**Background**

Firms that fit out television studios want a camera that works above the set with no operator and no floor space. They need a camera robot that runs along a straight track under the lighting truss, raises and lowers a shoulder camera on a telescopic column, and pans and tilts it. These firms install the robot and connect it to their own control desk.

**Goals**

- Carry 30 kg of camera and lens.
- Travel at least 2.3 m at 1 m/s, with the whole track in a 6 m bay.
- Move the camera 800 mm vertically at 0.35 m/s.
- Pan 350° and tilt 170° each way, at 60°/s.
- When raised with the camera level, reach no more than 2.3 m below the centre of the truss tubes.
- Stay below 45 dB(A) at 2 m, since microphones are open.
- Let the head be exchanged without opening the column.

**Constraints**

- Two parallel truss tubes of 48 to 51 mm, 540 mm between centres, run along the track.
- Hung mass, with track and an 8 kg camera: 250 kg at most.
- The usual camera is 605 mm long and 210 mm wide over its lens hood, and has 3/8-16 threads. It needs 12 V at 5 A.
- Supply is 220 V, with an average draw of 320 W. Power, network and video arrive at one end in a 22 mm bundle. Control is over Ethernet.
- People work below. One failed drive part or one undone fastening must not let anything fall to the floor, and the emergency stop must not depend on software.
- Dry indoor air, eight hours a day.
- 80 robots a year, at a factory cost of no more than €20,000 each with track.

# The design

**What hangs, and what shakes it**

I budget 12 kg for the yoke, 7 for the cradle, 9 for the last stage and 16 for the middle one. With 30 kg of camera, 74 kg moves vertically and about 150 kg travels.

The hardest case is a runaway into the end stops with the column out. Two absorbers of 250 N stop 150 kg at 500/150 = 3.3 m/s². Yoke, cradle and camera, 49 kg, then swing 2.27 m below the chassis: 3.3 × 49 × 2.27 = 370 N m, or about 460 N m with the stages. The travel brake may bite at the same moment and add to this, which is to be tested.

**Two track sections and a driven wheel**

The carriage is 990 long. One 2 m section would leave under 1 m of travel, and three would overrun the 6 m bay. Two sections leave 2,600 between the final limits. With absorbers and a 900 beam for parked cable gliders, the track is 5.15 m long.

Round 32 mm stainless rails lie on extruded beams, 464 between centres. Eight polyurethane-treaded wheels run on top in four swivelling bogies. The near wheels guide. The far ones have 8 mm of side float, so a small error of gauge does not jam their grooves on the rail. Bulkhead arms reach over both rails, so a lost wheel cannot drop the carriage between them.

For the drive, I weigh a rack against friction. A rack needs 4 m of toothed bar, matched at the joint, and the cost aim speaks against it. But one wheel carries only 150 × 9.81/8 = 184 N, too little to push with 200 N. So a sprung roller under the beam adds about 480 N, and 200 N then asks for a friction coefficient of 0.30. The gear motor gives 19 N m on a 60 mm radius, 317 N, so grip sets the limit. 1 m/s is 159 rpm, against 187 available.

At each end the absorbers take ½ × 150 × 1² = 75 J over 150 mm. Magnets start a slow zone 625 mm earlier.

**Three stages, because two are too tall**

A column with one moving stage needs rails for 800 of stroke plus the spacing of its blocks. Its fixed tube would be about 1.2 m long, and the raised robot would reach some 2.4 m below the truss tubes. Two moving stages of 400 each bring this to 2,065 mm.

The tubes are extruded 6063 with three narrow and three wide faces. Inside each narrow face of the outer two runs a size 15 miniature rail. At full reach the stop puts about 280 N m on the middle stage's blocks. They are 230 apart, so the upper level of three takes 1.2 kN and the lower 1.5 kN, and one block is rated at 4.61 kN. Extrusions vary, so picked shims, nominally 1 mm, lie wherever a tube meets a carrier, a plug or a block.

Each tube needs a die of its own. It saves folding, welding and straightening, which suits 80 sets a year.

**One screw inside another**

A doubling belt would be cheaper, but if it broke the last stage would fall to its stops. I use a bought telescopic ball screw: a splined 20 × 10 turns a hollow 32 × 10, so both stages move together. Each ball nut has a safety nut.

The inner screw carries 74 kg, or 726 N, and the hollow one 58 kg, or 569 N. Together they ask for 1,295 N × 10 mm/2π = 2.1 N m. A 1.27 N m motor through 24 to 60 teeth gives 3.2 N m before losses. At 0.35 m/s the motor turns at 2,625 rpm. A 5 N m brake sits on the screw itself, and once closed it holds the camera if the belt breaks. In motion it is open, so a belt-break switch must trip the safety relay.

**Keeping the chassis from rocking**

The chassis is 12 mm plate, 410 wide at its waist, with a second moment of 410 × 12³/12 = 59,000 mm⁴. Two girders of 12 × 100 add 2,000,000 mm⁴ between the bulkheads, for two sawn bars.

**A head held on both sides**

A single arm would put 30 × 9.81 × 0.18 = 53 N m on one output bearing. A yoke shares the weight between a driven hub and an idler.

Pan and tilt share one drive design, which halves the variety of bought parts and helps the cost: a frameless motor, a hollow 100 to 1 strain-wave reducer rated at 24 N m, and a thin brake. For pan, even 2 kg m² reaches 60°/s in about 0.1 s.

Tilt is harder. With the cradle's blocks at their lowest, cradle and usual camera are an estimated 12.9 N m out of balance. The full 30 kg on the lens axis, 35 mm below the tilt axis, adds 10.3 N m, which counts the usual camera twice, on the safe side. That makes 23.2 of 24 N m, so the blocks slide 110 up the cheeks to trim it.

**Second holds above people**

- A threaded ring locks the head to the column. With it undone, the head hangs on a sprung pin.
- If the pan reducer lets go, four screws in its housing catch in a groove of the spigot.
- A catch keeps a loose camera plate in its dovetail.
- Steel stops with rubber pads keep both moving stages captive, short of a free fall.

**Plates, bars and one forming plug**

Castings would need patterns that 80 robots a year repay slowly. Most structure is laser-cut 6061 plate or sawn bar, drilled in jigs. Joint housings are turned, then milled. Yoke arms are milled from plate. Hoods are bent 5052 sheet, and the belly cover is vacuum-formed ABS in two halves, which come off round the column.

**Cables and the stop circuit**

The bundle hangs in loops from four gliders in a slot of the far beam. A coiled cable runs down inside the column to a slip ring for pan. Video hangs behind the column on retractile lengths, so no slack reaches the yoke.

The 48 V supply gives 21 A, and all axes at their ratings take 15 A. It is fanless. A two-channel safety relay takes the torque off all four drives, cuts the brakes' 24 V and opens the contactor, with no processor between.

**Assembly and service**

The column is built from the smallest stage outward, then bolted under the chassis, and the carriage rolls on from the track's end. The head follows, pushed up until its catch snaps in, and the camera slides in last. The head's dowel must find its hole before the ring's thread can start. Hoods lift off for access to the electrics.

**Check against the brief**

- Payload 30 kg: met on the drives' ratings if its centre lies on the lens axis, straight below the tilt axis. Untrimmed, tilt then has only 0.8 N m to spare. At an end stop the pan bearing sees 3.3 × 49 × 0.49 = 79 N m, which is to be tested.
- Travel 2.3 m in a 6 m bay: met, 2.6 m in 5.15 m.
- Lift 800 mm: missed by a few millimetres. The stages move 800 from stop pads to buffers, and the working limits must be set just inside. Each stage needs some 10 mm more stroke, with longer tubes, rails and screws. Depth when raised: met, 2,065 mm.
- Speeds: lift, pan and tilt are met by the drives' ratings. Travel at 1 m/s is missed over the full 2.3 m: it is allowed only over the middle 1.4 m, between the slow zones. Two sections of 2,350 and slow zones of 525 must give 1.4 + 0.7 + 0.2 = 2.3 m, run-up included, in a track of 5.85 m; 200 N still stops 75 J in 375 mm.
- Pan and tilt angles: met by the joints. Whether the video loop stays clear of the lens hood, and the lens lead follows the full tilt, is to be tested. At full trim the usual camera's lens hood passes the pan cap with about 8 mm to spare, so a longer lens will limit tilt.
- Mass 250 kg: to be tested. The budget was 211 kg, but adding up the parts gives about 234 kg, and 244 with the longer track. The 6 kg left is less than such a sum can be wrong by, so the first robot must be weighed.
- Noise: to be tested. Polyurethane treads and a fanless 48 V supply serve it.
- Head exchange: met, at the ring.
- Truss tubes, bundle, Ethernet and camera threads: met. Camera supply: met, 75 W at 12 V.
- 220 V: met. 320 W average: to be tested. All axes at their ratings draw 48 × 15 = 720 W.
- Nothing falls: missed for parts that hang on a single nut, thread or bayonet, among them the lens, the pressure roller's lever, the shock absorbers, the cable anchor, the side rollers, the index plungers and the accessory knob. Each needs a steel safety wire, but the side rollers and the pressure roller itself need catch plates. Head, camera and stages have the second holds above. If the lock nut of either lift screw failed, the column could drop onto its stops, and that impact is to be tested. But 74 × 9.81 × 0.4 = 290 J on 5 mm pads means some 58 kN, too much for six M4 screws, so a retaining ring in a groove above each lock nut must hold its screw.
- Stop without software: met in the circuit, to be tested on the robot.
- Eight-hour duty: to be tested.
- €20,000 at 80 a year: not costed. The friction drive, shared head drives and cut plates serve it.

Two trade-offs remain. The carriage suits straight track only. Five sensor plugs are alike, so their leads must be checked at commissioning. Swapped obstacle sensors could let the carriage hit someone, so each plug must be keyed.

Open points, not yet in the model:

- Release waits for: belt switch, retaining rings on the lift screws, safety wires, catch plates, keyed plugs.
- Before extrusions and screws are ordered: longer track and stroke, shorter slow zones.

design.py (build123d, millimetres) builds the pieces and their assembly, and ends with product, the parts list, where each made piece names the folder of its shop programs. Part 1 of 4:

FILE: design.py
"""Ceiling-track camera robot: twin-rail track, carriage, three-stage column and pan-tilt yoke."""
from math import asin, cos, dist, pi, radians, sin, sqrt, tan

from build123d import *


# ---- Fasteners
PITCH = {3: 0.5, 4: 0.7, 5: 0.8, 6: 1, 8: 1.25, 10: 1.5, 12: 1}  # M12 is a sensor's fine thread
CORE = {3: 2.5, 4: 3.3, 5: 4.2, 6: 5, 8: 6.8, 10: 8.5, 12: 11}
CLEAR = {3: 3.4, 4: 4.5, 5: 5.5, 6: 6.6, 8: 9, 10: 11}
COUNTERBORE = {3: 6.2, 4: 8.2, 5: 9.5, 6: 11}
CAP_HEAD = {3: (5.5, 2.5), 4: (7, 3), 5: (8.5, 4), 6: (10, 5), 8: (13, 6), 10: (16, 8)}  # ISO 4762: head, key
BUTTON_HEAD = {4: (7.6, 2.2, 2.5), 5: (9.5, 2.75, 3), 6: (10.5, 3.3, 4)}  # ISO 7380: head, height, key
SUNK_HEAD = {4: (9, 2.5), 5: (11.2, 3)}  # ISO 10642: head, key
NUT = {4: (7, 3.2), 8: (13, 6.8)}  # ISO 4032: across flats, height
EDGE = 0.5  # lead-in on turned edges, and on the lips of the gliders' slot
EDGE_BREAK = 0.3  # on the cut edges of pieces too long or too limp to tumble; they are drawn square
DOWEL_D, DOWEL_TIGHT, DOWEL_SLIP, GLUE_PLAY = 6, 5.97, 6.03, 0.04
BEARING_PRESS, HUB_PRESS = 0.005, 0.04  # interference under a bearing's ring (k5, against a shoulder), and under a wheel or on a bush

# ---- Track
SECTION = 2000
SECTIONS_X = (-145, -145 + SECTION)
TRACK_ENDS = (SECTIONS_X[0] - SECTION / 2, SECTIONS_X[1] + SECTION / 2)
TRACK_W, TRACK_H, GAUGE = 640, 80, 464
Z_BEAM = 2210
RAIL_D, RAIL_WALL = 32, 5
RAIL_Z = TRACK_H - RAIL_D / 2
RAIL_SCREWS = (-950, -600, -200, 200, 600, 950)
BEAM_W, BEAM_H, SEAT_ANGLE = 32, 52, 30
SLOT_W, SLOT_LIP, CHANNEL_W, CHANNEL_TOP = 9, 3, 15, 17  # the cable gliders' slot
HANGERS_X = (-860, 0, 860)
HANGER_W, HANGER_H, HANGER_T = 80, 340, 15
BLOCK_H, CROSS_W = 50, 60  # stand-off and cross bar
CROSS_TOP, CROSS_ACCESS = 10, 22  # the wall that a clamp's screw bears on, and the way in to it
HANGER_Y = TRACK_W / 2 - HANGER_T
STANDOFF_L = HANGER_Y - (GAUGE + BEAM_W) / 2
CLAMP_Y, TRUSS_D = 270, 50  # half couplers for truss tube of 48 to 51
FISH_X, FISH_Z, FISH_T = (40, 80), 30, 6
END_T, END_GAP, END_SCREWS_Z = 20, 184, (24, 38)  # the bundle passes through the gap between the two plates of an end
# Two shock absorbers at each end stop 150 kg from 1 m/s with 500 N, a third of g
ABSORBER_Y, ABSORBER_D, ABSORBER_PITCH, ABSORBER_L, ABSORBER_STROKE, ABSORBER_NOSE = 120, 24, 1.5, 230, 150, 30
MAGNET_X, MAGNET_Z = 300, 33  # the near beam's magnets start the slow zones 625 before the absorbers, the far beam's trip the stop circuit 25 before them
GLIDER_T, GLIDER_DROP, GLIDER_H, GLIDER_GAP, GLIDER_PLAY, BUNDLE_D, SLEEVE_D = 30, 34, 59, 0.5, 0.3, 22, 14
EYE_D = 28
GLIDERS_X = (640, 900, 1800, 2700)  # the carriage tows the first
PARK_PITCH, STRUT_D, STRUT_Z, STRUT_PRESS = 170, 10, -10, 0.1  # struts keep parked gliders two bends of the bundle apart
PARKING_L = 900  # the gliders park on a beam beyond the track's end
ANCHOR_X = TRACK_ENDS[1] + END_T + PARKING_L - GLIDER_T

# ---- Carriage
Z_CHASSIS, CHASSIS_T = 2250, 12
Z_DECK = Z_CHASSIS + CHASSIS_T
CHASSIS_L, CHASSIS_W, WAIST_W = 990, 300, 410
BOGIE_X, WHEEL_X = 338, 100
WHEEL_D, WHEEL_RIM, WHEEL_W, GROOVE_R = 120, 132, 36, 16.5
WHEEL_FLOAT = 8  # the far wheels' grooves are this much wider, so that the near rail alone guides
Z_WHEEL = Z_BEAM + TRACK_H + WHEEL_D / 2
BOGIE_GAP, BOGIE_T, BOGIE_TOP, BOGIE_BLOCK_H, TONGUE = 40, 12, 95, 25, 104
WHEEL_BEARING = (17, 35, 10, 22.8)  # 6003: bore, outside, width, inner ring
AXLE_D, STUB_D = 20, 14
WHEEL_KEY, STUB_KEY, PULLEY_KEY = (6, 25), (5, 20), (4, 20)  # DIN 6885 A: width, length
STUB_KEY_Z = 47
PIVOT_D, PIVOT_L, PIVOT_PLAY, BUSH_D = 12, 40, 0.7, 14
WAVE_WASHER = (12.2, 18, 0.2, 0.8)  # takes up the pivot's play: bore, outside, sheet, working height
BULKHEAD_T = 20
GIRDER_Y, GIRDER_T, GIRDER_H = 156, 12, 100
TOW_T, TOW_PLAY, CLAMP_X, CLAMP_H, CLAMP_SINK = 10, 1, 615, 36, 6  # tow arm and stay, and the bundle's clamp
ARM_LOW = Z_WHEEL + BOGIE_TOP + 1 - Z_DECK
ARM_HIGH = ARM_LOW + PIVOT_L - PIVOT_PLAY - 2
# A sprung roller pinches beam and rail against the driven wheel with 480 N. Places are on the inner bogie plate
ROLLER_D, ROLLER_W, LEVER_T, LEVER_PLAY, LEVER_PIVOT, LEVER_TAIL = 40, 25, 15, 0.5, (0, -76), -100
ROLLER_AT = (WHEEL_X, Z_BEAM - Z_WHEEL - ROLLER_D / 2)
PIN_D, PIN_HEAD_D, PIN_HEAD_T = 20, 36, 4
PIN_L = LEVER_T + LEVER_PLAY + PIN_HEAD_T
SPRING_WIRE, SPRING_D, SPRING_COILS, SPRING_FREE, SPRING_L, SPRING_OUT, SEAT_T, SEAT_CUP = 3.5, 20, 7, 53, 43, 9, 4, 3
JACK_AT, JACK_BLOCK = (-WHEEL_X, -25), (40, 24, 18)
KEEPER_L, KEEPER_Y, KEEPER_T = 300, (182, 264), 10
PAD_T, PAD_PLAY, PAD_X = 5, 0.5, 139  # up-stop pads under the beams
POST_SHIM = 1  # peeled to set the pads' play
POST_D, POST_H = 18, Z_CHASSIS - Z_BEAM + PAD_T + PAD_PLAY - POST_SHIM
BELLY_L, BELLY_W, BELLY_END_W, BELLY_H, BELLY_T, BELLY_RIM, BELLY_DRAFT, BELLY_R = 636, 344, 230, 85, 3.2, 13, 8, 28
HOOD_W, HOOD_H, HOOD_T, HOOD_R, HOOD_FLANGE, HOOD_FOOT = 262, 158, 1.5, 2, 18, 14.5
HOOD_L = 2 * BOGIE_X - BULKHEAD_T - 2
END_HOOD_X = (BOGIE_X + BULKHEAD_T / 2 + 1, 480)
HOOD_SIDES_END = END_HOOD_X[1] - HOOD_R - HOOD_T - 2
PANEL_D, GROMMET_D, GROMMET_Z, OBSTACLE_Z = 22, 12, 22, 134
PLUGS_Z = POST_H + CLAMP_H / 2 - CHASSIS_T  # in line with the bundle's clamp
SERVO_W, SERVO_PCD, SERVO_PILOT, SERVO_SHAFT = 60, 70, 50, 14  # 60 servo flange
MOTOR_NOTCH, HOOD_RELIEF = (SERVO_W + 44, 160, 8, (BOGIE_X + WHEEL_X + 20, 40)), 0.5  # open below, so that the hood lifts off the travel motor
FILLER_X, FILLER_L, FILLER = 441, 68, (25, 50, 3)  # the angle that closes it
LIFT_MOTOR_L, TRAVEL_MOTOR_L, GEARBOX_PILOT, TETHER_T, MOTOR_PLATE_T = 135, 230, 30, 0.5, 8
BELT_PITCH, BELT_W, MOTOR_TEETH, SCREW_TEETH, MOTOR_X = 5, 15, 24, 60, 193  # HTD 600-5M
Z_MOTOR = Z_DECK + POST_H
Z_PULLEY, PULLEY_L, BELT_Z = Z_MOTOR + MOTOR_PLATE_T + 2, 28, 18
THRUST_BEARING = (15, 35, 11, 21.4)  # 7202
THRUST_D, THRUST_PILOT, THRUST_CAP_D, THRUST_CAP_T, THRUST_SINK = 80, 50, 88, 12, 6.5
SCREW_BRAKE_D, SCREW_BRAKE_L, BRAKE_KEY_Z = 83.5, 17, 43
THRUST_H = 2 * THRUST_BEARING[2]
CONTROLLER, BOARD_T, SPACER_H = (130, 80), 1.6, 5
CONTROLLER_PLUGS = {"supply": (-49, -33.5), "stop": (-30, -34), "contactor": (-18, -34), "lamp": (-6, -34), "bus": (12, -34), "encoder": (30, -34), "sync": (46, -34),
                    "obstacle 1": (-44, 34), "obstacle 2": (-30, 34), "limit 1": (-16, 34), "limit 2": (-2, 34), "limit 3": (12, 34), "network": (54, 0)}
CONTROLLER_AT, BUS_SUPPLY_AT, LOGIC_SUPPLY_AT = (-255, 72), (-205, -66), (402, -62)
DRIVES_AT, CONTACTOR_AT, RESISTOR_AT, TERMINALS_AT, RELAY_AT = ((215, 94), (215, -94)), (295, 0), (-140, 105), (-150, 30), (-412, 55)
EARTHS_AT, EARTH_Z = [(400, 50), (40, 90)], 50  # earth studs on the chassis, and beside them on the connector hood and the middle hood
BUS_EARTH_AT, LOGIC_EARTH_AT = (-50, -100), (375, 20)  # a stud on the chassis for each supply's earth terminal

# ---- Column: top, middle and last stage
STROKE, OUT = 400, 265
APOTHEM, NARROW = (146, 116, 86), (92, 78, 66)  # the three narrow faces: distance from the axis, width
WIDE = [a / 2 + w / 2 * sin(radians(60)) for a, w in zip(APOTHEM, NARROW)]  # the three wide faces: distance from the axis
NARROW_WALL, WIDE_WALL = 4, (3.5, 3, 3)
SHIM_T = 1  # nominal; shims of 0.5 to 1.5, picked to suit each extrusion, lie wherever a tube meets a carrier, a plug or a guide block
BLOCK_SEAT, RAIL_SEAT, RAIL_PLAY = 0.5, 1.5, 0.4  # milled into the tubes and the carriers; a rail lies against one shoulder of its seat
BUFFER_D, BUFFER_H = 40, 30
Z_STAGE = (1450, 1140, 815)
MOUTH_SCREWS = ((25, 25), (20, 25), (17, 45))  # bright pair on each narrow face: half spacing, height
COLLAR_T, HEAD_T, WIPER_T, PLUG_T, FOOT_H, FOOT_FLOOR = 6, 12, 3, 20, 55, 14
CLOSED_GAP = 90  # between the heads of the moving stages
STAGE_TOP = (Z_CHASSIS - HEAD_T - Z_STAGE[0],
             Z_CHASSIS - 2 * HEAD_T - BUFFER_H - OUT - Z_STAGE[1],
             Z_CHASSIS - 2 * HEAD_T - BUFFER_H - CLOSED_GAP - 2 * OUT - Z_STAGE[2])
CARRIER_W, CARRIER_T = 62, 10
GUIDE_L, GUIDE_Z, GUIDE_W, GUIDE_H, GUIDE_PITCH = 680, 50, 15, 10, 40  # miniature profile rail 15
SLIDER_L, SLIDER_W, SLIDER_H, SLIDER_SINK = 42, 32, 16, 5.5
STOP_H, STOP_T, STOP_SCREW, STOP_PAD = 14, 12, 8, 5
LEAD, SCREW_D, HOLLOW_D, SCREW_L, HOLLOW_L, SCREW_END_D = 10, 20, 32, 542, 555, 12
MIDDLE_NUT_D, END_NUT_D, SCREW_BEARING = 40, 50, (30, 47, 9, 36, 2)
NUT_FLANGE_D, NUT_FLANGE_T, HOLLOW_Z, SCREW_BEARING_Z, SAFETY_NUT_L = 86, 12, -16, -40, 12  # under the middle head
MIDDLE_NUT_L, END_NUT_L = 24, 56  # beyond their flanges
COIL_R, COIL_LEAD, LIFT_SENSOR_AT, LAMP_LEAD_AT = 55, 18, (0, 75), (48, -112)
CLIP_Z, SPIRAL_CLIP_Z, SPIRAL_R, VIDEO_D = (150, 25, 32), 260, 18, 6  # where each stage holds the camera cable, and its retractile lengths
LAMP_W, LAMP_L, LAMP_T, LAMP_Z, LAMP_SLOT, STRIP_X, STRIP_L, STRIP_ROOM = 62, 284, 5, 96, 18, 20, 250, 2.5
LAMP_LEAD_Z = LAMP_Z + LAMP_L - 28

# ---- Head. The drives are measured from the reducer's seat, away from its output.
PAN = -17
Z_TILT, Z_PAN_SEAT, X_TILT_SEAT = 250, 738, 188
PAN_D, PAN_FLAT, PAN_CAP_H, PAN_CAP_PCD = 122, 53, 32, 108
HUB_D, HUB_FLAT, HUB_CAP_D, HUB_CAP_H, HUB_CAP_PCD = 100, 45, 104, 16, 92
FRONT, BACK, OUTPUT, TENON_U = -17, 63, -20, 23
PAN_FRONT, CATCH_U, SPIGOT_D, SPIGOT_GROOVE = -25, -18.5, 90, 78  # four screws in the pan housing run clear in a groove of the spigot, and catch the yoke if the reducer lets go
REDUCER_D, REDUCER_FLANGE, REDUCER_FLANGE_T, REDUCER_L, OUTPUT_D, INPUT_D, INPUT_END = 64, 84, 7, 28.5, 54, 32, 36.5  # size 17
STATOR_D, STATOR_BORE, STATOR_U, STATOR_L, ROTOR_BORE = 60, 43, 41, 10, 33
SLEEVE_END, NECK_D, NECK_FLATS, NECK_FLATS_U = 52.5, 19, 17, 62
BRAKE_D, BRAKE_L, TUBE_D, TUBE_WALL, TUBE_GUIDE_T = 56, 11, 12, 1, 5
ENCODER_D, ENCODER_L, ENCODER_RING_D, ENCODER_GAP = 40, 4.5, 28, 0.3  # on each motor's shaft
ENCODER_U = BACK - ENCODER_L
IDLER_BEARING, IDLER_BEARING_U, IDLER_FLOOR, LOCK_U = (25, 47, 12, 32), -8, 30, 14  # 6005
LOCK_SLOT = (8, 6.1)  # for the tilt lock's pin, long along the shaft, which floats: length, width
SOCKET_U, LEAD_U, STUB_BORE = 57, 50, 10.5
DUCT_R, DUCT_D, DUCT_FLOOR, CAP_FLOOR = 38, 8.5, 33.5, 3
DUCT_SLOT, LEAD_SLOT = ((5, 0), 26, 9), ((0, 28), 20, 9)  # centre, length, width
RING_D, RING_Z, RING_H, RING_THREAD, RING_PITCH = 124, 764, 26, 110, 2  # tightened to 80 N m by pin spanner, it holds 65 N m of pan by friction
NECK_RELIEF, RING_RELIEF = (12, 16), (6, 12)  # behind the threads
Z_COUPLING, COUPLING_D, COUPLING_L, NECK_PILOT, NECK_PILOT_L, CONNECTOR_D = 776, 70, 47, 82, 20, 30
DOWEL_R, DOWEL_IN, DOWEL_OUT = 40, 9, 15  # off its hole, the dowel keeps the ring from its thread
# Index plungers: thread, its length, pin, travel
HEAD_CATCH, PLATE_CATCH, TILT_LOCK, PLUNGER_HEX = (10, 22, 5, 5), (8, 20, 4, 6), (12, 37, 6, 6), 5
PLUNGER_PITCH = {12: 1.5}  # the tilt lock has an index plunger's fine thread, M12x1.5
HEAD_CATCH_Z, HEAD_DROP, COUPLING_GROOVE_D = 23, 12, 62  # with the ring undone the head hangs on a sprung pin
COUPLING_GROOVE = (HEAD_CATCH_Z - 3, HEAD_CATCH_Z + HEAD_CATCH[2] / 2 + HEAD_DROP)
CATCH_GROOVE = tuple(Z_PAN_SEAT - CATCH_U - Z_COUPLING + side * 3.5 for side in (-1, 1))
SPIGOT_FLOOR = Z_PAN_SEAT - OUTPUT + 7 - Z_COUPLING
SLIP_RING_D, SLIP_RING_L, PLUG_D, PLUG_L = 22, 47.5, 16, 6.5
ARM_W, ARM_DEPTH, COVER_T, ARM_WALL, WEB_T, CORNER = 54, 52, 4, 5, 6, 98
SEAT_W = ARM_W + 0.4
ARM_X, BAR_Z = X_TILT_SEAT + TENON_U, Z_PAN_SEAT - TENON_U - Z_TILT
TENON_L, BAYS_Z, MODULE, YOKE_CLIP_X = 38, (156, 303), (38, 94), 102
LENS_PLUGS = {"bus": (0, -42.5), "lens": (0, 42.5), "camera": (1, 35), "tally": (13, 35)}
FLANGE_D, FLANGE_T, CHEEK_W, CHEEK_T = 98, 10, 64, 12
X_CHEEK = X_TILT_SEAT + OUTPUT + 2 - FLANGE_T
LINK_W, LINK_T, LINK_DROP, LINK_PLAY, SLIDE_Z = 26, 10, 112, 0.5, (-230, -54)
TRIM = 110  # the corner blocks slide up the cheeks by this much, to bring the centre of mass onto the tilt axis
CORNER_T, CORNER_H, ROD_D, ROD_Y, ROD_Z = 28, 62, 16, 14, -196
X_ROD, X_ROD_SCREW = X_CHEEK - LINK_T - 2 * LINK_PLAY, X_CHEEK - CORNER_T + 9
ROD_CLAMP, ROD_CHANNEL = (30, 56, 16), 58
BASE_W, BASE_Y, BASE_Z = 130, (-60, 150), (-214, -166)
DOVETAIL_W, DOVETAIL_H, DOVETAIL_ANGLE = 90, 12, 60
PLATE_LIFT = 1  # three screws jack the plate into the dovetail; on the floor it has 1.15 of side play
PLATE_NOSE, NOSE_ANGLE, NOSE_CHAMFER = 36, 20, 2  # half width of the plate's tapered end, which leads it in and pushes the catch back
NOTCH_AT, NOTCH_L, NOTCH_W, NOTCH_H, NOTCH_R = (-43.5, -57), 158, 16, 8, 3  # the catch runs in it, and its pin meets a square wall at each end
BASE_POCKET = (96, 30)  # place, depth
PLATE_Y, PLATE_T, CAMERA_SCREWS_Y = (-165, 175), 16, (-125, -85)  # two 3/8-16 camera screws
PLATE_Z = BASE_Z[1] - DOVETAIL_H
LENS_Z, LENS_MOUNT, LENS_FRONT, HOOD_FRONT = -35, -110, -290, -350

UP, DOWN, RIGHT, LEFT, FAR, NEAR = (0, 0, 1), (0, 0, -1), (1, 0, 0), (-1, 0, 0), (0, 1, 0), (0, -1, 0)
ABOVE, BELOW = (Align.CENTER, Align.CENTER, Align.MIN), (Align.CENTER, Align.CENTER, Align.MAX)
CUT = Mode.SUBTRACT


# ---- Patterns
def grid(dx, dy, centre=(0, 0)):
    return [(centre[0] + x, centre[1] + y) for y in sorted({-dy / 2, dy / 2}) for x in sorted({-dx / 2, dx / 2})]


def ring(d, count, start=0, centre=(0, 0)):
    angles = [radians(start + 360 * k / count) for k in range(count)]
    return [(centre[0] + d / 2 * cos(a), centre[1] + d / 2 * sin(a)) for a in angles]


def at(point, way=UP, x_dir=None):
    """A place whose z points along way."""
    return Location(Plane(origin=point, z_dir=way, x_dir=x_dir or (FAR if way[0] else RIGHT)))


def on(z, points, way=UP):
    return [at((x, y, z), way) for x, y in points]


def front(distance, points):
    """Places (across, height) on a face that looks to -y."""
    return [at((x, -distance, z), NEAR) for x, z in points]


def inside(distance, points):
    """The same on the back of that wall."""
    return [at((x, -distance, z), FAR) for x, z in points]


def each(frames, places):
    return [frame * place for frame in frames for place in places]


THIRDS = [Rot(0, 0, a) for a in (0, 120, 240)]
SIDES = [Rot(0, 0, 0), Rot(0, 0, 180)]
STANDOFF_HOLES = grid(58, 32, (0, BLOCK_H / 2))
CROSS_HOLES = grid(46, 32, (0, HANGER_H - BLOCK_H / 2))
FISH_HOLES = [(side * x, 0) for side in (-1, 1) for x in FISH_X]
END_HOLES = [(side * GAUGE / 2, z) for side in (-1, 1) for z in END_SCREWS_Z]
ABSORBER_HOLES = grid(2 * ABSORBER_Y, 0, (0, Z_CHASSIS + CHASSIS_T / 2 - Z_BEAM))
BOGIE_BOLTS = [(x, BOGIE_TOP - BOGIE_BLOCK_H / 2) for x in (-88, -30, 30, 88)]
BOGIE_DOWELS = grid(120, 0, (0, BOGIE_TOP - BOGIE_BLOCK_H / 2))
AXLES = grid(2 * WHEEL_X, 0)
GEARBOX_HOLES = ring(SERVO_PCD, 4, 45, (WHEEL_X, 0))
SERVO_HOLES = ring(SERVO_PCD, 4, 45)
JACK_HOLES = grid(24, 0, JACK_AT)
SPRING_SEAT = at((JACK_AT[0], LEVER_TAIL, SPRING_OUT), FAR)
ROLLER_SEATS = [at((x, -TONGUE, BOGIE_T / 2), NEAR) for x in (-28, 28)]
BULKHEAD_Y = (-115, -40, 40, 115)
BULKHEAD_HOLES = [(x, y) for x in (-BOGIE_X, BOGIE_X) for y in BULKHEAD_Y]
GIRDER_HOLES = [(side * x, GIRDER_Y) for side in (-1, 1) for x in (40, 140, 260)]
GIRDER_ENDS = [at((side * (BOGIE_X - BULKHEAD_T / 2), GIRDER_Y, z), (side, 0, 0)) for side in (-1, 1) for z in (15, GIRDER_H - 15)]
TOW_HOLES, STAY_HOLES, BUNDLE_CLAMP_HOLES = [(410, 80), (465, 112)], grid(0, 40, (468, 0)), grid(0, 33, (CLAMP_X, 0))
KEEPER_HOLES, PADS_AT, PAD_HOLES = grid(260, 0, (0, 195)), grid(2 * PAD_X, 0, (0, GAUGE / 2)), grid(0, 22)
SENSORS_AT = grid(0, 396)
SENSOR_HOLES, CLAMP_HOLES = grid(20, 0), grid(40, 0)
BELLY_HOLES = [*grid(40, BELLY_W + BELLY_RIM), *grid(BELLY_L + BELLY_RIM, 120), *grid(400, 314)]
HOOD_Y = HOOD_W / 2 + 12
HOOD_HOLES = [*grid(600, 2 * HOOD_Y), *grid(200, 2 * HOOD_Y)]
END_HOOD_HOLES = [(375, -HOOD_Y), (455, -HOOD_Y), (375, HOOD_Y), *grid(0, 170, (END_HOOD_X[1] + 8.5, 0))]
FILLER_HOLES = grid(44, 0, (FILLER_X, HOOD_Y - 1))
PANEL = {"Obstacle sensor": (0, OBSTACLE_Z), "Stop button": (-85, 115), "Main switch": (85, 115),
         "Mains socket": (0, PLUGS_Z), "Network socket": (36, PLUGS_Z), "Sync socket": (-36, PLUGS_Z), "Stop socket": (-72, PLUGS_Z)}
CHASSIS_EARTHS = [*EARTHS_AT, BUS_EARTH_AT, LOGIC_EARTH_AT]
CONNECTOR_EARTH, MIDDLE_EARTH = [at((x, HOOD_W / 2, EARTH_Z), FAR) for x, _ in EARTHS_AT]
POST_HOLES = grid(76, 92, (MOTOR_X, 0))
THRUST_HOLES, SCREW_BRAKE_HOLES = ring(64, 4, 45), ring(76, 3)
CONTROLLER_HOLES = grid(CONTROLLER[0] - 10, CONTROLLER[1] - 10)
BUS_SUPPLY_HOLES, LOGIC_SUPPLY_HOLES = grid(150, 50), grid(105, 77)
LOGIC_SUPPLY = Pos(*LOGIC_SUPPLY_AT) * Rot(0, 0, 90)
DRIVE_HOLES, CONTACTOR_HOLES, RESISTOR_HOLES, TERMINAL_HOLES, RELAY_HOLES = grid(120, 0), grid(0, 70), grid(62, 0), grid(0, 52), grid(0, 114)
DECK_UNITS = (("Servo drive", DRIVES_AT, DRIVE_HOLES), ("Contactor", [CONTACTOR_AT], CONTACTOR_HOLES), ("Braking resistor", [RESISTOR_AT], RESISTOR_HOLES),
              ("Terminal block", [TERMINALS_AT], TERMINAL_HOLES), ("Safety relay", [RELAY_AT], RELAY_HOLES))
COLUMN_SCREWS = each(THIRDS, on(0, grid(60, 0, (0, -116))))
LIFT_BUFFERS = each(THIRDS, on(0, [(0, -82)]))
MIDDLE_NUT_HOLES, NUT_HOUSING_HOLES, END_NUT_HOLES = ring(74, 6, 30), ring(72, 2), ring(65, 6, 30)
GUIDE_HOLES = [(0, GUIDE_PITCH * (k + 0.5)) for k in range(GUIDE_L // GUIDE_PITCH)]
GUIDE_SCREWS = [(0, GUIDE_Z + z) for _, z in GUIDE_HOLES[::2]]
STOP_HOLES = grid(2 * STOP_SCREW, 0, (0, GUIDE_Z - STOP_PAD - STOP_H / 2))
SLIDER_HOLES = grid(25, 20)
GLAND_SEAT = at((0, WIDE[2], CLIP_Z[2]), FAR)
NECK_HOLES, CONNECTOR_HOLES, SLIP_RING_HOLES = ring(98, 6, 30), ring(40, 3), ring(28, 3, 15)
RING_LOCK = Rot(0, 0, 45) * at((RING_D / 2, 0, RING_H - 8), RIGHT)
HEAD_CATCH_SEAT = Rot(0, 0, 60) * at((COUPLING_D / 2 + 2 + HEAD_CATCH[1], 0, HEAD_CATCH_Z), RIGHT)
CATCH_SCREWS = [Rot(0, 0, a) * at((PAN_D / 2, 0, CATCH_U), RIGHT) for a in range(45, 360, 90)]
CAP_GLAND, IDLER_GLAND = at((0, -PAN_D / 2, 20), NEAR), at((0, HUB_D / 2, LEAD_U), FAR)
REDUCER_HOLES, OUTPUT_HOLES, INPUT_HOLES = ring(74, 12), ring(40, 12), ring(25.5, 6)
BRAKE_HOLES, TUBE_GUIDE_HOLES = ring(48, 3), ring(48, 3, 60)
TENON_BOLTS = grid(26, 18)
TENON_SCREWS = [(-16, 17), (16, 17), (0, 29)]  # across the arm, from its end
FLANK_SCREWS = grid(36, 0, (0, 29))  # through the arm's flanks into a tenon: across, from its end
ARM_SCREWS = [place for side in (-1, 1) for a, b in FLANK_SCREWS
              for place in (at((ARM_X + side * ARM_W / 2, HUB_FLAT + b, a), (side, 0, 0)), at((PAN_FLAT + b, BAR_Z + side * ARM_W / 2, a), (0, side, 0)))]
ARM_BOSSES = [(135, 480), (123, 449), (226, 388), (195, 375), (196, 233), (226, 215)]
COVER_HOLES = ARM_BOSSES + [(ARM_X + a, HUB_FLAT + b) for a, b in TENON_SCREWS] + [(PAN_FLAT + b, BAR_Z + a) for a, b in TENON_SCREWS]
MODULE_HOLES = grid(MODULE[0] - 8, MODULE[1] - 8)
LINK_HOLES, CHEEK_SCREWS = grid(44, 44), grid(13, 38, (0, -83))
CORNER_HOLES = grid(44, 32, (0, ROD_Z))
CHEEK_FOOT = at((0, SLIDE_Z[0], CHEEK_T / 2), NEAR)
ROD_LOCKS, PLATE_LOCKS, PLATE_STOP = grid(BASE_W - ROD_CLAMP[0], 0), [*grid(50, 0, (0, -44)), (0, 42)], [(0, PLATE_Y[0] + 9)]
PLATE_CATCH_SEAT = at((-BASE_W / 2, -44, PLATE_Z + 3.5), LEFT)


def mouth_screws(stage):
    half, z = MOUTH_SCREWS[stage]
    return grid(2 * half, 0, (0, z))


def top_screws(stage):
    return grid(2 * MOUTH_SCREWS[stage][0], 0, (0, STAGE_TOP[stage] - PLUG_T / 2))


def sliders_z(stage):
    """Heights of a moving stage's guide blocks: the lower one meets its stop at full stroke."""
    return Z_STAGE[stage - 1] + GUIDE_Z + SLIDER_L / 2 + STROKE - OUT - Z_STAGE[stage], STAGE_TOP[stage] - 45


def slider_screws(stage):
    return [(x, z + dz) for z in sliders_z(stage) for x, dz in SLIDER_HOLES]


def carrier_ends(stage):
    return grid(24, 0, (0, -carrier_face(stage) - CARRIER_T / 2))


def shim_face(stage):
    return APOTHEM[stage] - NARROW_WALL - SHIM_T


def carrier_face(stage):
    return shim_face(stage) - CARRIER_T


# ---- Features. Each place stands on the face, with its z pointing out of it.
def drilled(places, d, depth):
    with Locations(*places):
        Cylinder(d / 2, depth, align=BELOW, mode=CUT)


def blind(places, d, depth):
    drilled(places, d, depth)
    with Locations(*[place * Pos(0, 0, -depth) for place in places]):
        Cone(0, d / 2, d / 2 / tan(radians(59)), align=BELOW, mode=CUT)


def tapped(places, m, depth):
    blind(places, CORE[m], depth + 3 * PITCH[m])
    drilled(places, m, depth)


def counterbored(places, m, depth, sink):
    drilled(places, CLEAR[m], depth)
    drilled(places, COUNTERBORE[m], sink)


def countersunk(places, m, depth):
    drilled(places, CLEAR[m], depth)
    with Locations(*places):
        Cone(0, SUNK_HEAD[m][0] / 2, SUNK_HEAD[m][0] / 2, align=BELOW, mode=CUT)


def outline(points, radius=0, plane=Plane.XY):
    """A polygon with rounded corners."""
    turn = sum(a[0] * b[1] - a[1] * b[0] for a, b in zip(points, [*points[1:], points[0]]))
    with BuildSketch(plane) as sketch:
        Polygon(*(points if turn > 0 else points[::-1]), align=None)
        if radius:
            fillet(sketch.vertices(), radius)
    return sketch.sketch


def both(half):
    """The corners of an outline that is symmetric about x = 0."""
    return [*half, *((-x, y) for x, y in half[::-1] if x)]


def rounded(w, h, radius, centre=(0, 0), plane=Plane.XY):
    with BuildSketch(plane) as sketch:
        with Locations(centre):
            RectangleRounded(w, h, radius)
    return sketch.sketch


def slots(centres, length, width, angle=0, plane=Plane.XY):
    with BuildSketch(plane) as sketch:
        with Locations(*centres):
            SlotOverall(length, width, rotation=angle)
    return sketch.sketch


def lathe(outer, bore=(), edge=EDGE):
    """Half section of a turned piece from its steps (diameter, from z, to z), outside corners chamfered."""
    points = [(d / 2, z) for d, *span in outer for z in span]
    points += [(d / 2, z) for d, *span in bore for z in span][::-1] or [(0, outer[-1][2]), (0, outer[0][1])]
    corners = []
    for k, point in enumerate(points):
        here = Vector(point)
        back, ahead = Vector(points[k - 1]) - here, Vector(points[(k + 1) % len(points)]) - here
        if edge and here.X and ahead.cross(back).Z > 0 and min(back.length, ahead.length) > 2 * edge:
            corners += [here + back.normalized() * edge, here + ahead.normalized() * edge]
        else:
            corners.append(here)
    return outline([(c.X, c.Y) for c in corners], plane=Plane.XZ)


def keyseat(shaft_d, key, z):
    width, length = key
    extrude(slots([(0, z)], length, width, 90, Plane.YZ.offset(shaft_d / 2 - 0.6 * width)), amount=width, mode=CUT)


def keyway(shaft_d, key, z0, z1):
    with Locations((shaft_d / 2, 0, z0)):
        Box(key[0], key[0], z1 - z0, align=ABOVE, mode=CUT)


def hexagon(stage, narrow=0, wide=0, radius=4, z=0):
    """A stage's outline, its narrow and its wide faces moved outward."""
    a = APOTHEM[stage] + narrow
    half = (WIDE[stage] + wide - a / 2) / sin(radians(60))
    return outline([(p.position.X, p.position.Y) for p in each(THIRDS, [Pos(-half, -a), Pos(half, -a)])], radius, Plane.XY.offset(z))


# ---- Track
def make_rail():
    with BuildPart() as rail:
        with BuildSketch(Plane.YZ):
            Circle(RAIL_D / 2)
            Circle(RAIL_D / 2 - RAIL_WALL, mode=CUT)
        extrude(amount=SECTION / 2, both=True)
        drilled(on(-RAIL_D / 2, [(x, 0) for x in RAIL_SCREWS], DOWN), 5, 2 * RAIL_WALL)
    return rail.part


def make_rail_spigot():
    r = RAIL_D / 2 - RAIL_WALL - 0.1
    with BuildPart() as spigot:
        revolve(outline([(0, -40), (r - 1, -40), (r, -39), (r, 15), (r - 3, 30), (0, 30)], plane=Plane.XZ))
    return spigot.part


def beam_section():
    apex = RAIL_Z - RAIL_D / 2 / cos(radians(SEAT_ANGLE))
    half = [(0, apex), ((BEAM_H - apex) / tan(radians(SEAT_ANGLE)), BEAM_H), (BEAM_W / 2 - 1, BEAM_H), (BEAM_W / 2, BEAM_H - 1), (BEAM_W / 2, 1), (BEAM_W / 2 - 1, 0),
            (SLOT_W / 2 + EDGE, 0), (SLOT_W / 2, EDGE), (SLOT_W / 2, SLOT_LIP), (CHANNEL_W / 2, SLOT_LIP), (CHANNEL_W / 2, CHANNEL_TOP)]
    return outline(both(half), plane=Plane.YZ)


def make_track_beam():
    with BuildPart() as beam:
        extrude(beam_section(), amount=SECTION / 2, both=True)
        drilled(on(CHANNEL_TOP, [(x, 0) for x in RAIL_SCREWS], DOWN), 6.2, BEAM_H)
        drilled([at((x + dx, BEAM_W / 2, z), FAR) for x in HANGERS_X for dx, z in STANDOFF_HOLES[:2]], 6, BEAM_W / 2)
        tapped([at((x + dx, BEAM_W / 2, z), FAR) for x in HANGERS_X for dx, z in STANDOFF_HOLES[2:]], 6, 15)
        tapped([at((side * (SECTION / 2 - x), BEAM_W / 2, FISH_Z), FAR) for side in (-1, 1) for x in FISH_X], 6, 12)
        tapped([at((side * SECTION / 2, 0, z), (side, 0, 0)) for side in (-1, 1) for z in END_SCREWS_Z], 6, 12)
        blind(front(BEAM_W / 2, grid(2 * MAGNET_X, 0, (0, MAGNET_Z))), 10.1, 3)
    return beam.part


def make_parking_beam():
    with BuildPart() as beam:
        extrude(beam_section(), amount=PARKING_L)
        tapped([at((x - END_T, BEAM_W / 2, FISH_Z), FAR) for x in FISH_X], 6, 12)
        blind([at((0, 0, z), LEFT) for z in END_SCREWS_Z], COUNTERBORE[6], 7)
    return beam.part


def make_hanger_plate():
    with BuildPart() as plate:
        extrude(rounded(HANGER_W, HANGER_H, 4, (0, HANGER_H / 2)), amount=HANGER_T)
        drilled(on(HANGER_T, STANDOFF_HOLES + CROSS_HOLES), CLEAR[6], HANGER_T)
    return plate.part


def make_hanger_block():
    with BuildPart() as block:
        with Locations((0, BLOCK_H / 2)):
            Box(HANGER_W, BLOCK_H, STANDOFF_L, align=BELOW)
        drilled(on(0, STANDOFF_HOLES), CLEAR[6], STANDOFF_L)
    return block.part


def make_cross_bar():
    middle = HANGER_H - BLOCK_H / 2
    with BuildPart() as bar:
        with Locations((0, middle)):
            Box(CROSS_W, BLOCK_H, 2 * HANGER_Y)
        extrude(outline(both([(12, middle - 20), (25, middle - 5), (25, middle + 5), (15, HANGER_H - CROSS_TOP)])), amount=HANGER_Y, both=True, mode=CUT)
        tapped(on(HANGER_Y, CROSS_HOLES) + on(-HANGER_Y, CROSS_HOLES, DOWN), 6, 17)
        drilled([at((0, HANGER_H, z), FAR) for z in (-CLAMP_Y, CLAMP_Y)], CLEAR[10], CROSS_TOP)
        drilled([at((0, HANGER_H - BLOCK_H, z), NEAR) for z in (-CLAMP_Y, CLAMP_Y)], CROSS_ACCESS, BLOCK_H / 2)
    return bar.part


def make_fishplate():
    with BuildPart() as plate:
        extrude(rounded(2 * FISH_X[1] + 30, 36, 4), amount=FISH_T)
        drilled(on(FISH_T, FISH_HOLES), CLEAR[6], FISH_T)
    return plate.part


def make_end_plate():
    inner, outer = END_GAP / 2, (GAUGE + BEAM_W) / 2
    with BuildPart() as plate:
        extrude(rounded(outer - inner, TRACK_H, 4, ((inner + outer) / 2, TRACK_H / 2)), amount=END_T / 2, both=True)
        extrude(rounded(CHANNEL_W + 2, 24, 1, (GAUGE / 2, 0)), amount=END_T / 2, both=True, mode=CUT)  # the gliders pass
        drilled(on(END_T / 2, END_HOLES[2:]), CLEAR[6], END_T)
        drilled(on(END_T / 2, ABSORBER_HOLES[1:]), ABSORBER_D + 0.5, END_T)
    return plate.part


def glider(anchored):
    with BuildPart() as part:
        with BuildSketch() as sketch:
            with Locations((0, SLOT_LIP + 3.5)):
                Rectangle(CHANNEL_W - 2 * GLIDER_PLAY, 7)
            Rectangle(SLOT_W - 2 * GLIDER_PLAY, 10)
            with Locations((0, -GLIDER_GAP - GLIDER_H / 2)):
                RectangleRounded(40, GLIDER_H, 10)
            with Locations((0, -GLIDER_DROP)):
                Circle(EYE_D / 2, mode=CUT)
        extrude(amount=GLIDER_T / 2, both=True)
        if anchored:
            drilled([at((0, SLOT_LIP + 7, 0), FAR)], 5, GLIDER_DROP + 10)
            drilled([at((0, -2 * GLIDER_DROP, 0), NEAR)], CLEAR[6], GLIDER_DROP)
        else:
            blind(on(GLIDER_T / 2, [(0, STRUT_Z)]), STRUT_D - STRUT_PRESS, GLIDER_T / 2)
    return part.part


def make_cable_glider():
    return glider(False)


def make_cable_anchor():  # a set screw jacks it tight in the slot
    return glider(True)


def make_glider_strut():
    with BuildPart() as strut:
        Cylinder(STRUT_D / 2, PARK_PITCH - GLIDER_T / 2 - 1, align=ABOVE)
    return strut.part


# ---- Carriage
def make_chassis_plate():
    half = [(160, -WAIST_W / 2), (310, -CHASSIS_W / 2), (CHASSIS_L / 2, -CHASSIS_W / 2), (CHASSIS_L / 2, CHASSIS_W / 2), (310, CHASSIS_W / 2), (160, WAIST_W / 2)]
    t = CHASSIS_T
    with BuildPart() as plate:
        extrude(outline(both(half), 25), amount=t)
        extrude(rounded(SERVO_W + 12, SERVO_W + 16, 6, (MOTOR_X, 5)), amount=t, mode=CUT)
        drilled(on(t, [(0, 0)]), THRUST_PILOT + 0.4, t)
        drilled(on(t, [(-COIL_R, COIL_LEAD), LIFT_SENSOR_AT, LAMP_LEAD_AT]), 14, t)
        drilled(on(t, SENSORS_AT), CLEAR[6], t)
        tapped([at((CHASSIS_L / 2, y, t / 2), RIGHT) for y, _ in CLAMP_HOLES], 4, 10)
        drilled(on(t, BULKHEAD_HOLES) + each([Pos(0, 0, t)], COLUMN_SCREWS), CLEAR[8], t)
        drilled(on(t, POST_HOLES + THRUST_HOLES + TOW_HOLES + STAY_HOLES) + each(SIDES, on(t, KEEPER_HOLES)), 6, t)
        drilled(on(t, BELLY_HOLES + HOOD_HOLES + CHASSIS_EARTHS) + each(SIDES, on(t, END_HOOD_HOLES)) + each(SIDES[1:], on(t, FILLER_HOLES)), 4, t)
        for _, centres, holes in DECK_UNITS:
            drilled(each(on(t, centres), on(0, holes)), 4, t)
        drilled(each(on(t, [CONTROLLER_AT]), on(0, CONTROLLER_HOLES)) + each(on(t, SENSORS_AT), on(0, SENSOR_HOLES)), 3, t)
        countersunk(each(on(0, [BUS_SUPPLY_AT]), on(0, BUS_SUPPLY_HOLES, DOWN)), 4, t)
        countersunk(each(SIDES, on(0, GIRDER_HOLES, DOWN)), 5, t)
        drilled(each([LOGIC_SUPPLY], on(t, LOGIC_SUPPLY_HOLES)), CLEAR[3], t)
    return plate.part


def make_chassis_girder():  # one each side, from bulkhead to bulkhead, against the column's sway
    with BuildPart() as girder:
        with Locations((0, GIRDER_Y)):
            Box(2 * BOGIE_X - BULKHEAD_T, GIRDER_T, GIRDER_H, align=ABOVE)
        tapped(on(0, GIRDER_HOLES, DOWN), 5, 15)
        tapped(GIRDER_ENDS, 6, 12)
        drilled([at((0, GIRDER_Y + GIRDER_T / 2, GROMMET_Z), FAR)], 9, GIRDER_T)  # a limit switch's lead
    return girder.part


def make_tow_arm():  # its fork takes the first glider along
    (x, y), fork, jaw = TOW_HOLES[0], GLIDERS_X[0], GLIDER_T / 2 + TOW_PLAY
    root, tip = GAUGE / 2 - 24, GAUGE / 2 + 20
    with BuildPart() as arm:
        extrude(outline([(x - 6, y - 24), (fork + jaw + 16, root - 18), (fork + jaw + 16, tip), (fork + jaw, tip), (fork + jaw, root),
                         (fork - jaw, root), (fork - jaw, tip), (fork - jaw - 16, tip), (fork - jaw - 16, root + 4), (x - 22, y + 8)], 3), amount=TOW_T)
        drilled(on(TOW_T, TOW_HOLES), CLEAR[6], TOW_T)
    return arm.part


def make_bundle_stay():  # holds the bundle's clamp ahead of the plugs
    start, end = STAY_HOLES[0][0] - 20, CLAMP_X + 15
    with BuildPart() as stay:
        extrude(rounded(end - start, 60, 8, ((start + end) / 2, 0)), amount=TOW_T)
        extrude(slots([(CHASSIS_L / 2 + 40, 0)], 90, 24), amount=TOW_T, mode=CUT)  # the video branch passes
        drilled(on(TOW_T, STAY_HOLES), CLEAR[6], TOW_T)
        drilled(on(TOW_T, BUNDLE_CLAMP_HOLES), 6, TOW_T)
    return stay.part


def make_bulkhead():  # reaches over both rails and rests on two bogies
    foot, neck, tip = GIRDER_Y + 9, GAUGE / 2 - 42, GAUGE / 2 + 18
    with BuildPart() as plate:
        extrude(outline(both([(foot, 0), (foot, 100), (neck, ARM_LOW), (tip, ARM_LOW), (tip, ARM_HIGH)]), 5), amount=BULKHEAD_T / 2, both=True)
        extrude(rounded(200, 125, 20, (0, 87.5)), amount=BULKHEAD_T / 2, both=True, mode=CUT)
        tapped([at((y, 0, 0), NEAR) for y in BULKHEAD_Y], 8, 15)
        drilled(on(BULKHEAD_T / 2, [(side * GIRDER_Y, end.position.Z) for side in (-1, 1) for end in GIRDER_ENDS[:2]]), CLEAR[6], BULKHEAD_T)
        drilled([at((side * GAUGE / 2, ARM_HIGH, 0), FAR) for side in (-1, 1)], BUSH_D, PIVOT_L)
    return plate.part


def bogie_plate(skirt, inner):
    _, outside, width, _ = WHEEL_BEARING
    with BuildPart() as plate:
        extrude(outline(both([*skirt, (155, 20), (155, 50), (110, BOGIE_TOP)]), 10), amount=BOGIE_T)
        drilled(on(0, AXLES, DOWN), outside, width)
        drilled(on(0, AXLES, DOWN), GEARBOX_PILOT if inner else outside - 7, BOGIE_T)
        chamfer([e for e in plate.edges().filter_by(GeomType.CIRCLE).group_by(Axis.Z)[0] if abs(e.radius - outside / 2) < 0.01], EDGE)
        drilled(on(BOGIE_T, BOGIE_DOWELS), DOWEL_D, BOGIE_T)
        drilled(on(BOGIE_T, BOGIE_BOLTS), 6 if inner else CLEAR[6], BOGIE_T)
        if inner:
            for m, holes in ((5, GEARBOX_HOLES), (6, JACK_HOLES), (10, [LEVER_PIVOT])):
                drilled(on(BOGIE_T, holes), m, BOGIE_T)
            tapped(ROLLER_SEATS, 6, 14)
    return plate.part


def make_outer_bogie_plate():
    return bogie_plate([(55, 20), (WHEEL_X - 20, -26), (WHEEL_X + 20, -26)], False)


def make_inner_bogie_plate():
    return bogie_plate([(45, -TONGUE), (60, -38), (140, -38)], True)


def make_bogie_block():
    with BuildPart() as block:
        with Locations((0, BOGIE_TOP - BOGIE_BLOCK_H / 2)):
            Box(2 * WHEEL_X, BOGIE_BLOCK_H, BOGIE_GAP)
        drilled(on(BOGIE_GAP / 2, BOGIE_BOLTS), CLEAR[6], BOGIE_GAP)
        drilled(on(BOGIE_GAP / 2, BOGIE_DOWELS), DOWEL_TIGHT, BOGIE_GAP)
        drilled([at((0, BOGIE_TOP, 0), FAR)], 10, BOGIE_BLOCK_H)
    return block.part


def axle(keyed):
    seat, inner, end = WHEEL_BEARING[0] + BEARING_PRESS, BOGIE_GAP / 2 - 0.2, BOGIE_GAP / 2 + WHEEL_BEARING[2]
    steps = [(seat, -end, -inner), (AXLE_D + 2.5, -inner, -WHEEL_W / 2), (AXLE_D + HUB_PRESS, -WHEEL_W / 2, inner), (seat, inner, end)]
    with BuildPart() as part:
        revolve(lathe(steps + [(STUB_D, end, end + 30)] * keyed))
        keyseat(AXLE_D, WHEEL_KEY, 0)
        if keyed:
            keyseat(STUB_D, STUB_KEY, STUB_KEY_Z)
    return part.part


def make_idle_axle():
    return axle(False)


def make_drive_axle():
    return axle(True)


def make_pressure_lever():
    x, y = ROLLER_AT
    corners = [(-x - 12, LEVER_TAIL), (-x - 12, LEVER_TAIL - 18), (-70, LEVER_TAIL - 18), (-40, -98), (42, -98),
               (x - 16, y - 16), (x + 16, y - 16), (x + 16, y + 10), (56, -54), (-30, -54), (-x + 16, LEVER_TAIL)]
    with BuildPart() as lever:
        extrude(outline(corners, 3), amount=LEVER_T)
        drilled(on(LEVER_T, [LEVER_PIVOT]), PIN_D, LEVER_T)
        drilled(on(LEVER_T, [ROLLER_AT]), 10, LEVER_T)
        tapped([SPRING_SEAT], 4, 9)
    return lever.part


def make_lever_pin():  # one is the lever's pivot, the other holds the roller out under the beam
    with BuildPart() as pin:
        revolve(lathe([(PIN_HEAD_D, 0, PIN_HEAD_T), (PIN_D - 0.06, PIN_HEAD_T, PIN_L)]))
        drilled(on(PIN_L, [(0, 0)]), 10.2, PIN_L)
    return pin.part


def make_pressure_spring():
    with BuildPart() as spring:
        revolve(lathe([(SPRING_D, 0, SPRING_L)], [(SPRING_D - 2 * SPRING_WIRE, 0, SPRING_L)], 0))
    return spring.part


def make_spring_seat():
    with BuildPart() as seat:
        revolve(lathe([(SPRING_D, 0, SEAT_T), (SPRING_D - 2 * SPRING_WIRE - 0.6, SEAT_T, SEAT_T + 5)]))
        counterbored(on(0, [(0, 0)], DOWN), 4, SEAT_T + 5, SEAT_CUP)
    return seat.part


def make_jack_block():  # its screw sets the spring, and backs off 12 to free the roller
    _, height, thickness = JACK_BLOCK
    with BuildPart() as block:
        with Locations(JACK_AT):
            Box(*JACK_BLOCK, align=ABOVE)
        drilled(on(thickness, JACK_HOLES), CLEAR[6], thickness)
        drilled([at((JACK_AT[0], JACK_AT[1] + height / 2, SPRING_OUT), FAR)], 8, height)
    return block.part


def make_keeper_plate():
    width, middle = KEEPER_Y[1] - KEEPER_Y[0], sum(KEEPER_Y) / 2
    with BuildPart() as plate:
        extrude(rounded(KEEPER_L, width, 15, (0, middle)), amount=KEEPER_T)
        extrude(slots([(0, middle + 10)], KEEPER_L - 44, 26), amount=KEEPER_T, mode=CUT)
        drilled(each(on(KEEPER_T, PADS_AT), on(0, PAD_HOLES)), 4, KEEPER_T)
        drilled(on(KEEPER_T, KEEPER_HOLES), CLEAR[6], KEEPER_T)
    return plate.part


def make_keeper_pad():
    with BuildPart() as pad:
        extrude(rounded(18, BEAM_W + 6, 3), amount=PAD_T)
        countersunk(on(PAD_T, PAD_HOLES), 4, PAD_T)
    return pad.part


def make_post():
    with BuildPart() as post:
        revolve(lathe([(POST_D, 0, POST_H)]))
        drilled(on(POST_H, [(0, 0)]), CLEAR[6], POST_H)
    return post.part


def belly_outline(grow, z):
    """Barrel-shaped plan of the belly cover, moved outward by grow."""
    rise = (BELLY_W - BELLY_END_W) / 2
    radius = (BELLY_L**2 / 4 + rise**2) / (2 * rise)
    x, crown = BELLY_L / 2 + grow, BELLY_W / 2 + grow
    y = BELLY_W / 2 - radius + sqrt((radius + grow) ** 2 - x**2)
    with BuildSketch(Plane.XY.offset(z)) as sketch:
        with BuildLine():
            ThreePointArc((-x, -y), (0, -crown), (x, -y))
            Line((x, -y), (x, y))
            ThreePointArc((x, y), (0, crown), (-x, y))
            Line((-x, y), (-x, -y))
        make_face()
        fillet(sketch.vertices(), 70 + grow)
    return sketch.sketch


def belly_form(wall):
    """The cover's bowl, less a wall, open side down."""
    height = BELLY_H - wall
    with BuildPart() as form:
        loft([belly_outline(-wall, 0), belly_outline(-wall - height * tan(radians(BELLY_DRAFT)), height)], ruled=True)
        fillet(form.faces().sort_by(Axis.Z)[-1].edges(), BELLY_R - wall)
    return form.part


def belly_opening():
    return hexagon(0, 4.5, 2, 8)


def belly_cover(side):  # two halves, which come off round the column
    with BuildPart() as cover:
        add(belly_form(0))
        extrude(belly_outline(BELLY_RIM, 0), amount=BELLY_T)
        fillet(cover.faces().filter_by(Plane.XY).sort_by(Axis.Z)[1].inner_wires()[0].edges(), 1.5)
        add(belly_form(BELLY_T), mode=CUT)
        extrude(belly_opening(), amount=BELLY_H, mode=CUT)
        drilled(on(BELLY_T, BELLY_HOLES), CLEAR[5], BELLY_T)
        split(bisect_by=Plane.YZ.offset(side * 0.3), keep=Keep.TOP if side > 0 else Keep.BOTTOM)
    return cover.part


def make_left_belly_cover():
    return belly_cover(1)


def make_right_belly_cover():
    return belly_cover(-1)

def hood_section(x):
    """Hat section of the hoods, at x along the carriage."""
    side, tip, t = HOOD_W / 2, HOOD_W / 2 + HOOD_FLANGE, HOOD_T
    with BuildSketch(Plane.YZ.offset(x)) as sketch:
        add(outline(both([(side, HOOD_H), (side, t), (tip, t), (tip, 0), (side - t, 0), (side - t, HOOD_H - t)])))
        for y, z, radius in ((side, HOOD_H, HOOD_R + t), (side - t, 0, HOOD_R + t), (side, t, HOOD_R), (side - t, HOOD_H - t, HOOD_R)):
            fillet([v for v in sketch.vertices() if abs(abs(v.X) - y) + abs(v.Y - z) < 0.01], radius)
    return sketch.sketch


def hood_vents(z=0):
    return slots([(side * x, y) for side in (-1, 1) for x in range(150, 291, 20) for y in (-55, 55)], 80, 5, 90, Plane.XY.offset(z))


def make_middle_hood():
    with BuildPart() as hood:
        extrude(hood_section(0), amount=HOOD_L / 2, both=True)
        extrude(hood_vents(HOOD_H), amount=-HOOD_T, mode=CUT)
        drilled(on(HOOD_T, HOOD_HOLES), CLEAR[5], HOOD_T)
        drilled(each(SIDES, front(HOOD_W / 2, [(0, GROMMET_Z)])), GROMMET_D, HOOD_T)
        drilled([MIDDLE_EARTH], CLEAR[4], HOOD_T)
    return hood.part


def end_hood(fittings, notched):
    start, end = END_HOOD_X
    bend, t = HOOD_R + HOOD_T, HOOD_T
    with BuildPart() as hood:
        extrude(hood_section(start), amount=HOOD_SIDES_END - start)
        with BuildSketch(Plane.XZ) as wall:
            add(outline([(end - 10, HOOD_H), (end, HOOD_H), (end, t), (end + HOOD_FOOT, t), (end + HOOD_FOOT, 0), (end - t, 0), (end - t, HOOD_H - t), (end - 10, HOOD_H - t)]))
            for corner, radius in (((end - t, HOOD_H - t), HOOD_R), ((end, HOOD_H), bend), ((end, t), HOOD_R), ((end - t, 0), bend)):
                fillet(wall.vertices().sort_by_distance(corner)[0], radius)
        extrude(amount=HOOD_W / 2 - bend - HOOD_RELIEF, both=True)
        drilled([at((end, *PANEL[name]), RIGHT) for name in fittings], PANEL_D + 0.3, t)
        drilled(on(t, END_HOOD_HOLES), CLEAR[5], t)
        if notched:
            extrude(rounded(*MOTOR_NOTCH, Plane.XZ.offset(bend - HOOD_W / 2)), amount=-2 * HOOD_FLANGE, mode=CUT)
        else:
            drilled([CONNECTOR_EARTH], CLEAR[4], t)
            drilled([at((BOGIE_X + WHEEL_X, HOOD_W / 2, Z_WHEEL - Z_DECK), FAR)], GROMMET_D, t)
    return hood.part


def make_motor_hood():
    return end_hood(["Obstacle sensor"], True)


def make_connector_hood():
    return end_hood(PANEL, False)


def make_hood_filler():
    (w, h, t), y = FILLER, HOOD_W / 2 - 6
    with BuildPart() as filler:
        extrude(outline([(y, 0), (y + w, 0), (y + w, t), (y + t, t), (y + t, h), (y, h)], plane=Plane.YZ.offset(FILLER_X)), amount=FILLER_L / 2, both=True)
        drilled(on(t, FILLER_HOLES), CLEAR[4], t)
    return filler.part


def make_motor_plate():  # slotted, to tension the belt
    t = MOTOR_PLATE_T
    with BuildPart() as plate:
        extrude(rounded(104, 114, 8), amount=t)
        extrude(slots([(x - MOTOR_X, y) for x, y in POST_HOLES], 16, CLEAR[6]), amount=t, mode=CUT)
        drilled(on(t, [(0, 0)]), SERVO_PILOT + 0.3, t)
        drilled(on(t, SERVO_HOLES), 5, t)
    return plate.part


def make_thrust_housing():  # its pilot lines up chassis and column flange
    top, low = THRUST_H - 0.1, -CHASSIS_T - HEAD_T + 2
    with BuildPart() as housing:
        revolve(lathe([(THRUST_PILOT, low, 0), (THRUST_D, 0, top)], [(29, low, 0), (THRUST_BEARING[1], 0, top)]))
        drilled(on(top, THRUST_HOLES), CLEAR[6], top)
    return housing.part


def make_thrust_cap():
    with BuildPart() as cap:
        Cylinder(THRUST_CAP_D / 2, THRUST_CAP_T, align=ABOVE)
        drilled(on(THRUST_CAP_T, [(0, 0)]), 29, THRUST_CAP_T)
        counterbored(on(THRUST_CAP_T, THRUST_HOLES), 6, THRUST_CAP_T, THRUST_SINK)
        drilled(on(THRUST_CAP_T, SCREW_BRAKE_HOLES), 4, THRUST_CAP_T)
    return cap.part


# ---- Column. Each stage is measured up from its mouth.
def stage_tube(stage):
    length = STAGE_TOP[stage] - COLLAR_T - 0.5
    with BuildPart() as tube:
        extrude(hexagon(stage, radius=6, z=COLLAR_T), amount=length)
        extrude(hexagon(stage, -NARROW_WALL, -WIDE_WALL[stage], 3, COLLAR_T), amount=length, mode=CUT)
        drilled(each(THIRDS, front(APOTHEM[stage], mouth_screws(stage) + top_screws(stage) * (stage != 1))), CLEAR[6], NARROW_WALL)
        if stage:
            with Locations(*each(THIRDS, front(APOTHEM[stage], [(0, z) for z in sliders_z(stage)]))):
                Box(2 * NARROW[stage], SLIDER_L, 2 * BLOCK_SEAT, mode=CUT)
            drilled(each(THIRDS, front(APOTHEM[stage], slider_screws(stage))), CLEAR[3], NARROW_WALL)
            drilled(each(THIRDS, front(0, slider_screws(stage))), 9, APOTHEM[stage])  # ways in for the driver, always inside the stage above
        else:
            drilled(front(APOTHEM[0], grid(2 * STRIP_X, 0, (0, LAMP_LEAD_Z))), CLEAR[6], NARROW_WALL)  # the lamp's leads
        if stage == 2:
            drilled([GLAND_SEAT], CLEAR[10], WIDE_WALL[2])
    return tube.part


def make_top_tube():
    return stage_tube(0)


def make_middle_tube():
    return stage_tube(1)


def make_last_tube():
    return stage_tube(2)


def rail_carrier(stage):  # takes a guide rail on the bench, and ties the stage's collar to its head
    face, t = carrier_face(stage), CARRIER_T
    with BuildPart() as bar:
        with Locations((0, -face - t / 2, COLLAR_T)):
            Box(CARRIER_W, t, STAGE_TOP[stage] - COLLAR_T, align=ABOVE)
        extrude(slots([(RAIL_PLAY / 2, GUIDE_Z + GUIDE_L / 2)], GUIDE_L + GUIDE_W + 1, GUIDE_W + RAIL_PLAY, 90, Plane.XZ.offset(face)), amount=RAIL_SEAT, mode=CUT)
        drilled(inside(face, GUIDE_SCREWS), 3, t)
        drilled(inside(face, STOP_HOLES), 4, t)
        drilled(inside(face, mouth_screws(stage)), 6, t)
        if stage:
            counterbored(inside(face, slider_screws(stage)), 3, t, SLIDER_SINK)
        else:
            drilled(inside(face, top_screws(0)), 6, t)
            drilled(inside(face, grid(2 * STRIP_X, 0, (0, LAMP_LEAD_Z))), CLEAR[6], t)
        tapped(on(COLLAR_T, carrier_ends(stage), DOWN) + on(STAGE_TOP[stage], carrier_ends(stage)), 5, 15)
    return bar.part


def make_top_rail_carrier():
    return rail_carrier(0)


def make_middle_rail_carrier():
    return rail_carrier(1)


def make_stage_stop():
    with BuildPart() as stop:
        Box(SLIDER_W, STOP_H, STOP_T, align=ABOVE)
        countersunk(on(STOP_T, grid(2 * STOP_SCREW, 0)), 4, STOP_T)
    return stop.part


def make_stop_pad():
    with BuildPart() as pad:
        Box(SLIDER_W, STOP_T, STOP_PAD, align=ABOVE)
    return pad.part


def make_block_shim():
    with BuildPart() as shim:
        extrude(rounded(SLIDER_W + 2, SLIDER_W - 2, 2), amount=SHIM_T)
        drilled(on(SHIM_T, SLIDER_HOLES), CLEAR[3], SHIM_T)
    return shim.part


def collar(stage):
    with BuildPart() as part:
        extrude(hexagon(stage, radius=6), amount=COLLAR_T)
        extrude(hexagon(stage + 1, 1.5, 1.5, 7), amount=COLLAR_T, mode=CUT)
        countersunk(each(THIRDS, on(0, carrier_ends(stage), DOWN)), 5, COLLAR_T)
    return part.part


def make_top_collar():
    return collar(0)


def make_middle_collar():
    return collar(1)


def wiper(stage):
    with BuildPart() as part:
        extrude(hexagon(stage + 1, 11, 11, 12), amount=WIPER_T)
        extrude(hexagon(stage + 1, radius=6), amount=WIPER_T, mode=CUT)
    return part.part


def make_top_wiper():
    return wiper(0)


def make_middle_wiper():
    return wiper(1)


def coil_slot():
    """Lets the coiled trunk bend within the plate when the column is closed."""
    return slots([(-COIL_R, 0)], 2 * COIL_LEAD + 14, 14, 90)


def make_column_flange():
    with BuildPart() as plate:
        extrude(hexagon(0, radius=6), amount=HEAD_T)
        drilled(on(HEAD_T, [(0, 0)]), THRUST_PILOT + 0.4, HEAD_T)
        drilled(on(HEAD_T, [LAMP_LEAD_AT]), 14, HEAD_T)
        extrude(coil_slot(), amount=HEAD_T, mode=CUT)
        drilled(each([Pos(0, 0, HEAD_T)], COLUMN_SCREWS), 8, HEAD_T)
        drilled(on(HEAD_T, [LIFT_SENSOR_AT]), 12, HEAD_T)
        countersunk(each(THIRDS, on(HEAD_T, carrier_ends(0))), 5, HEAD_T)
    return plate.part
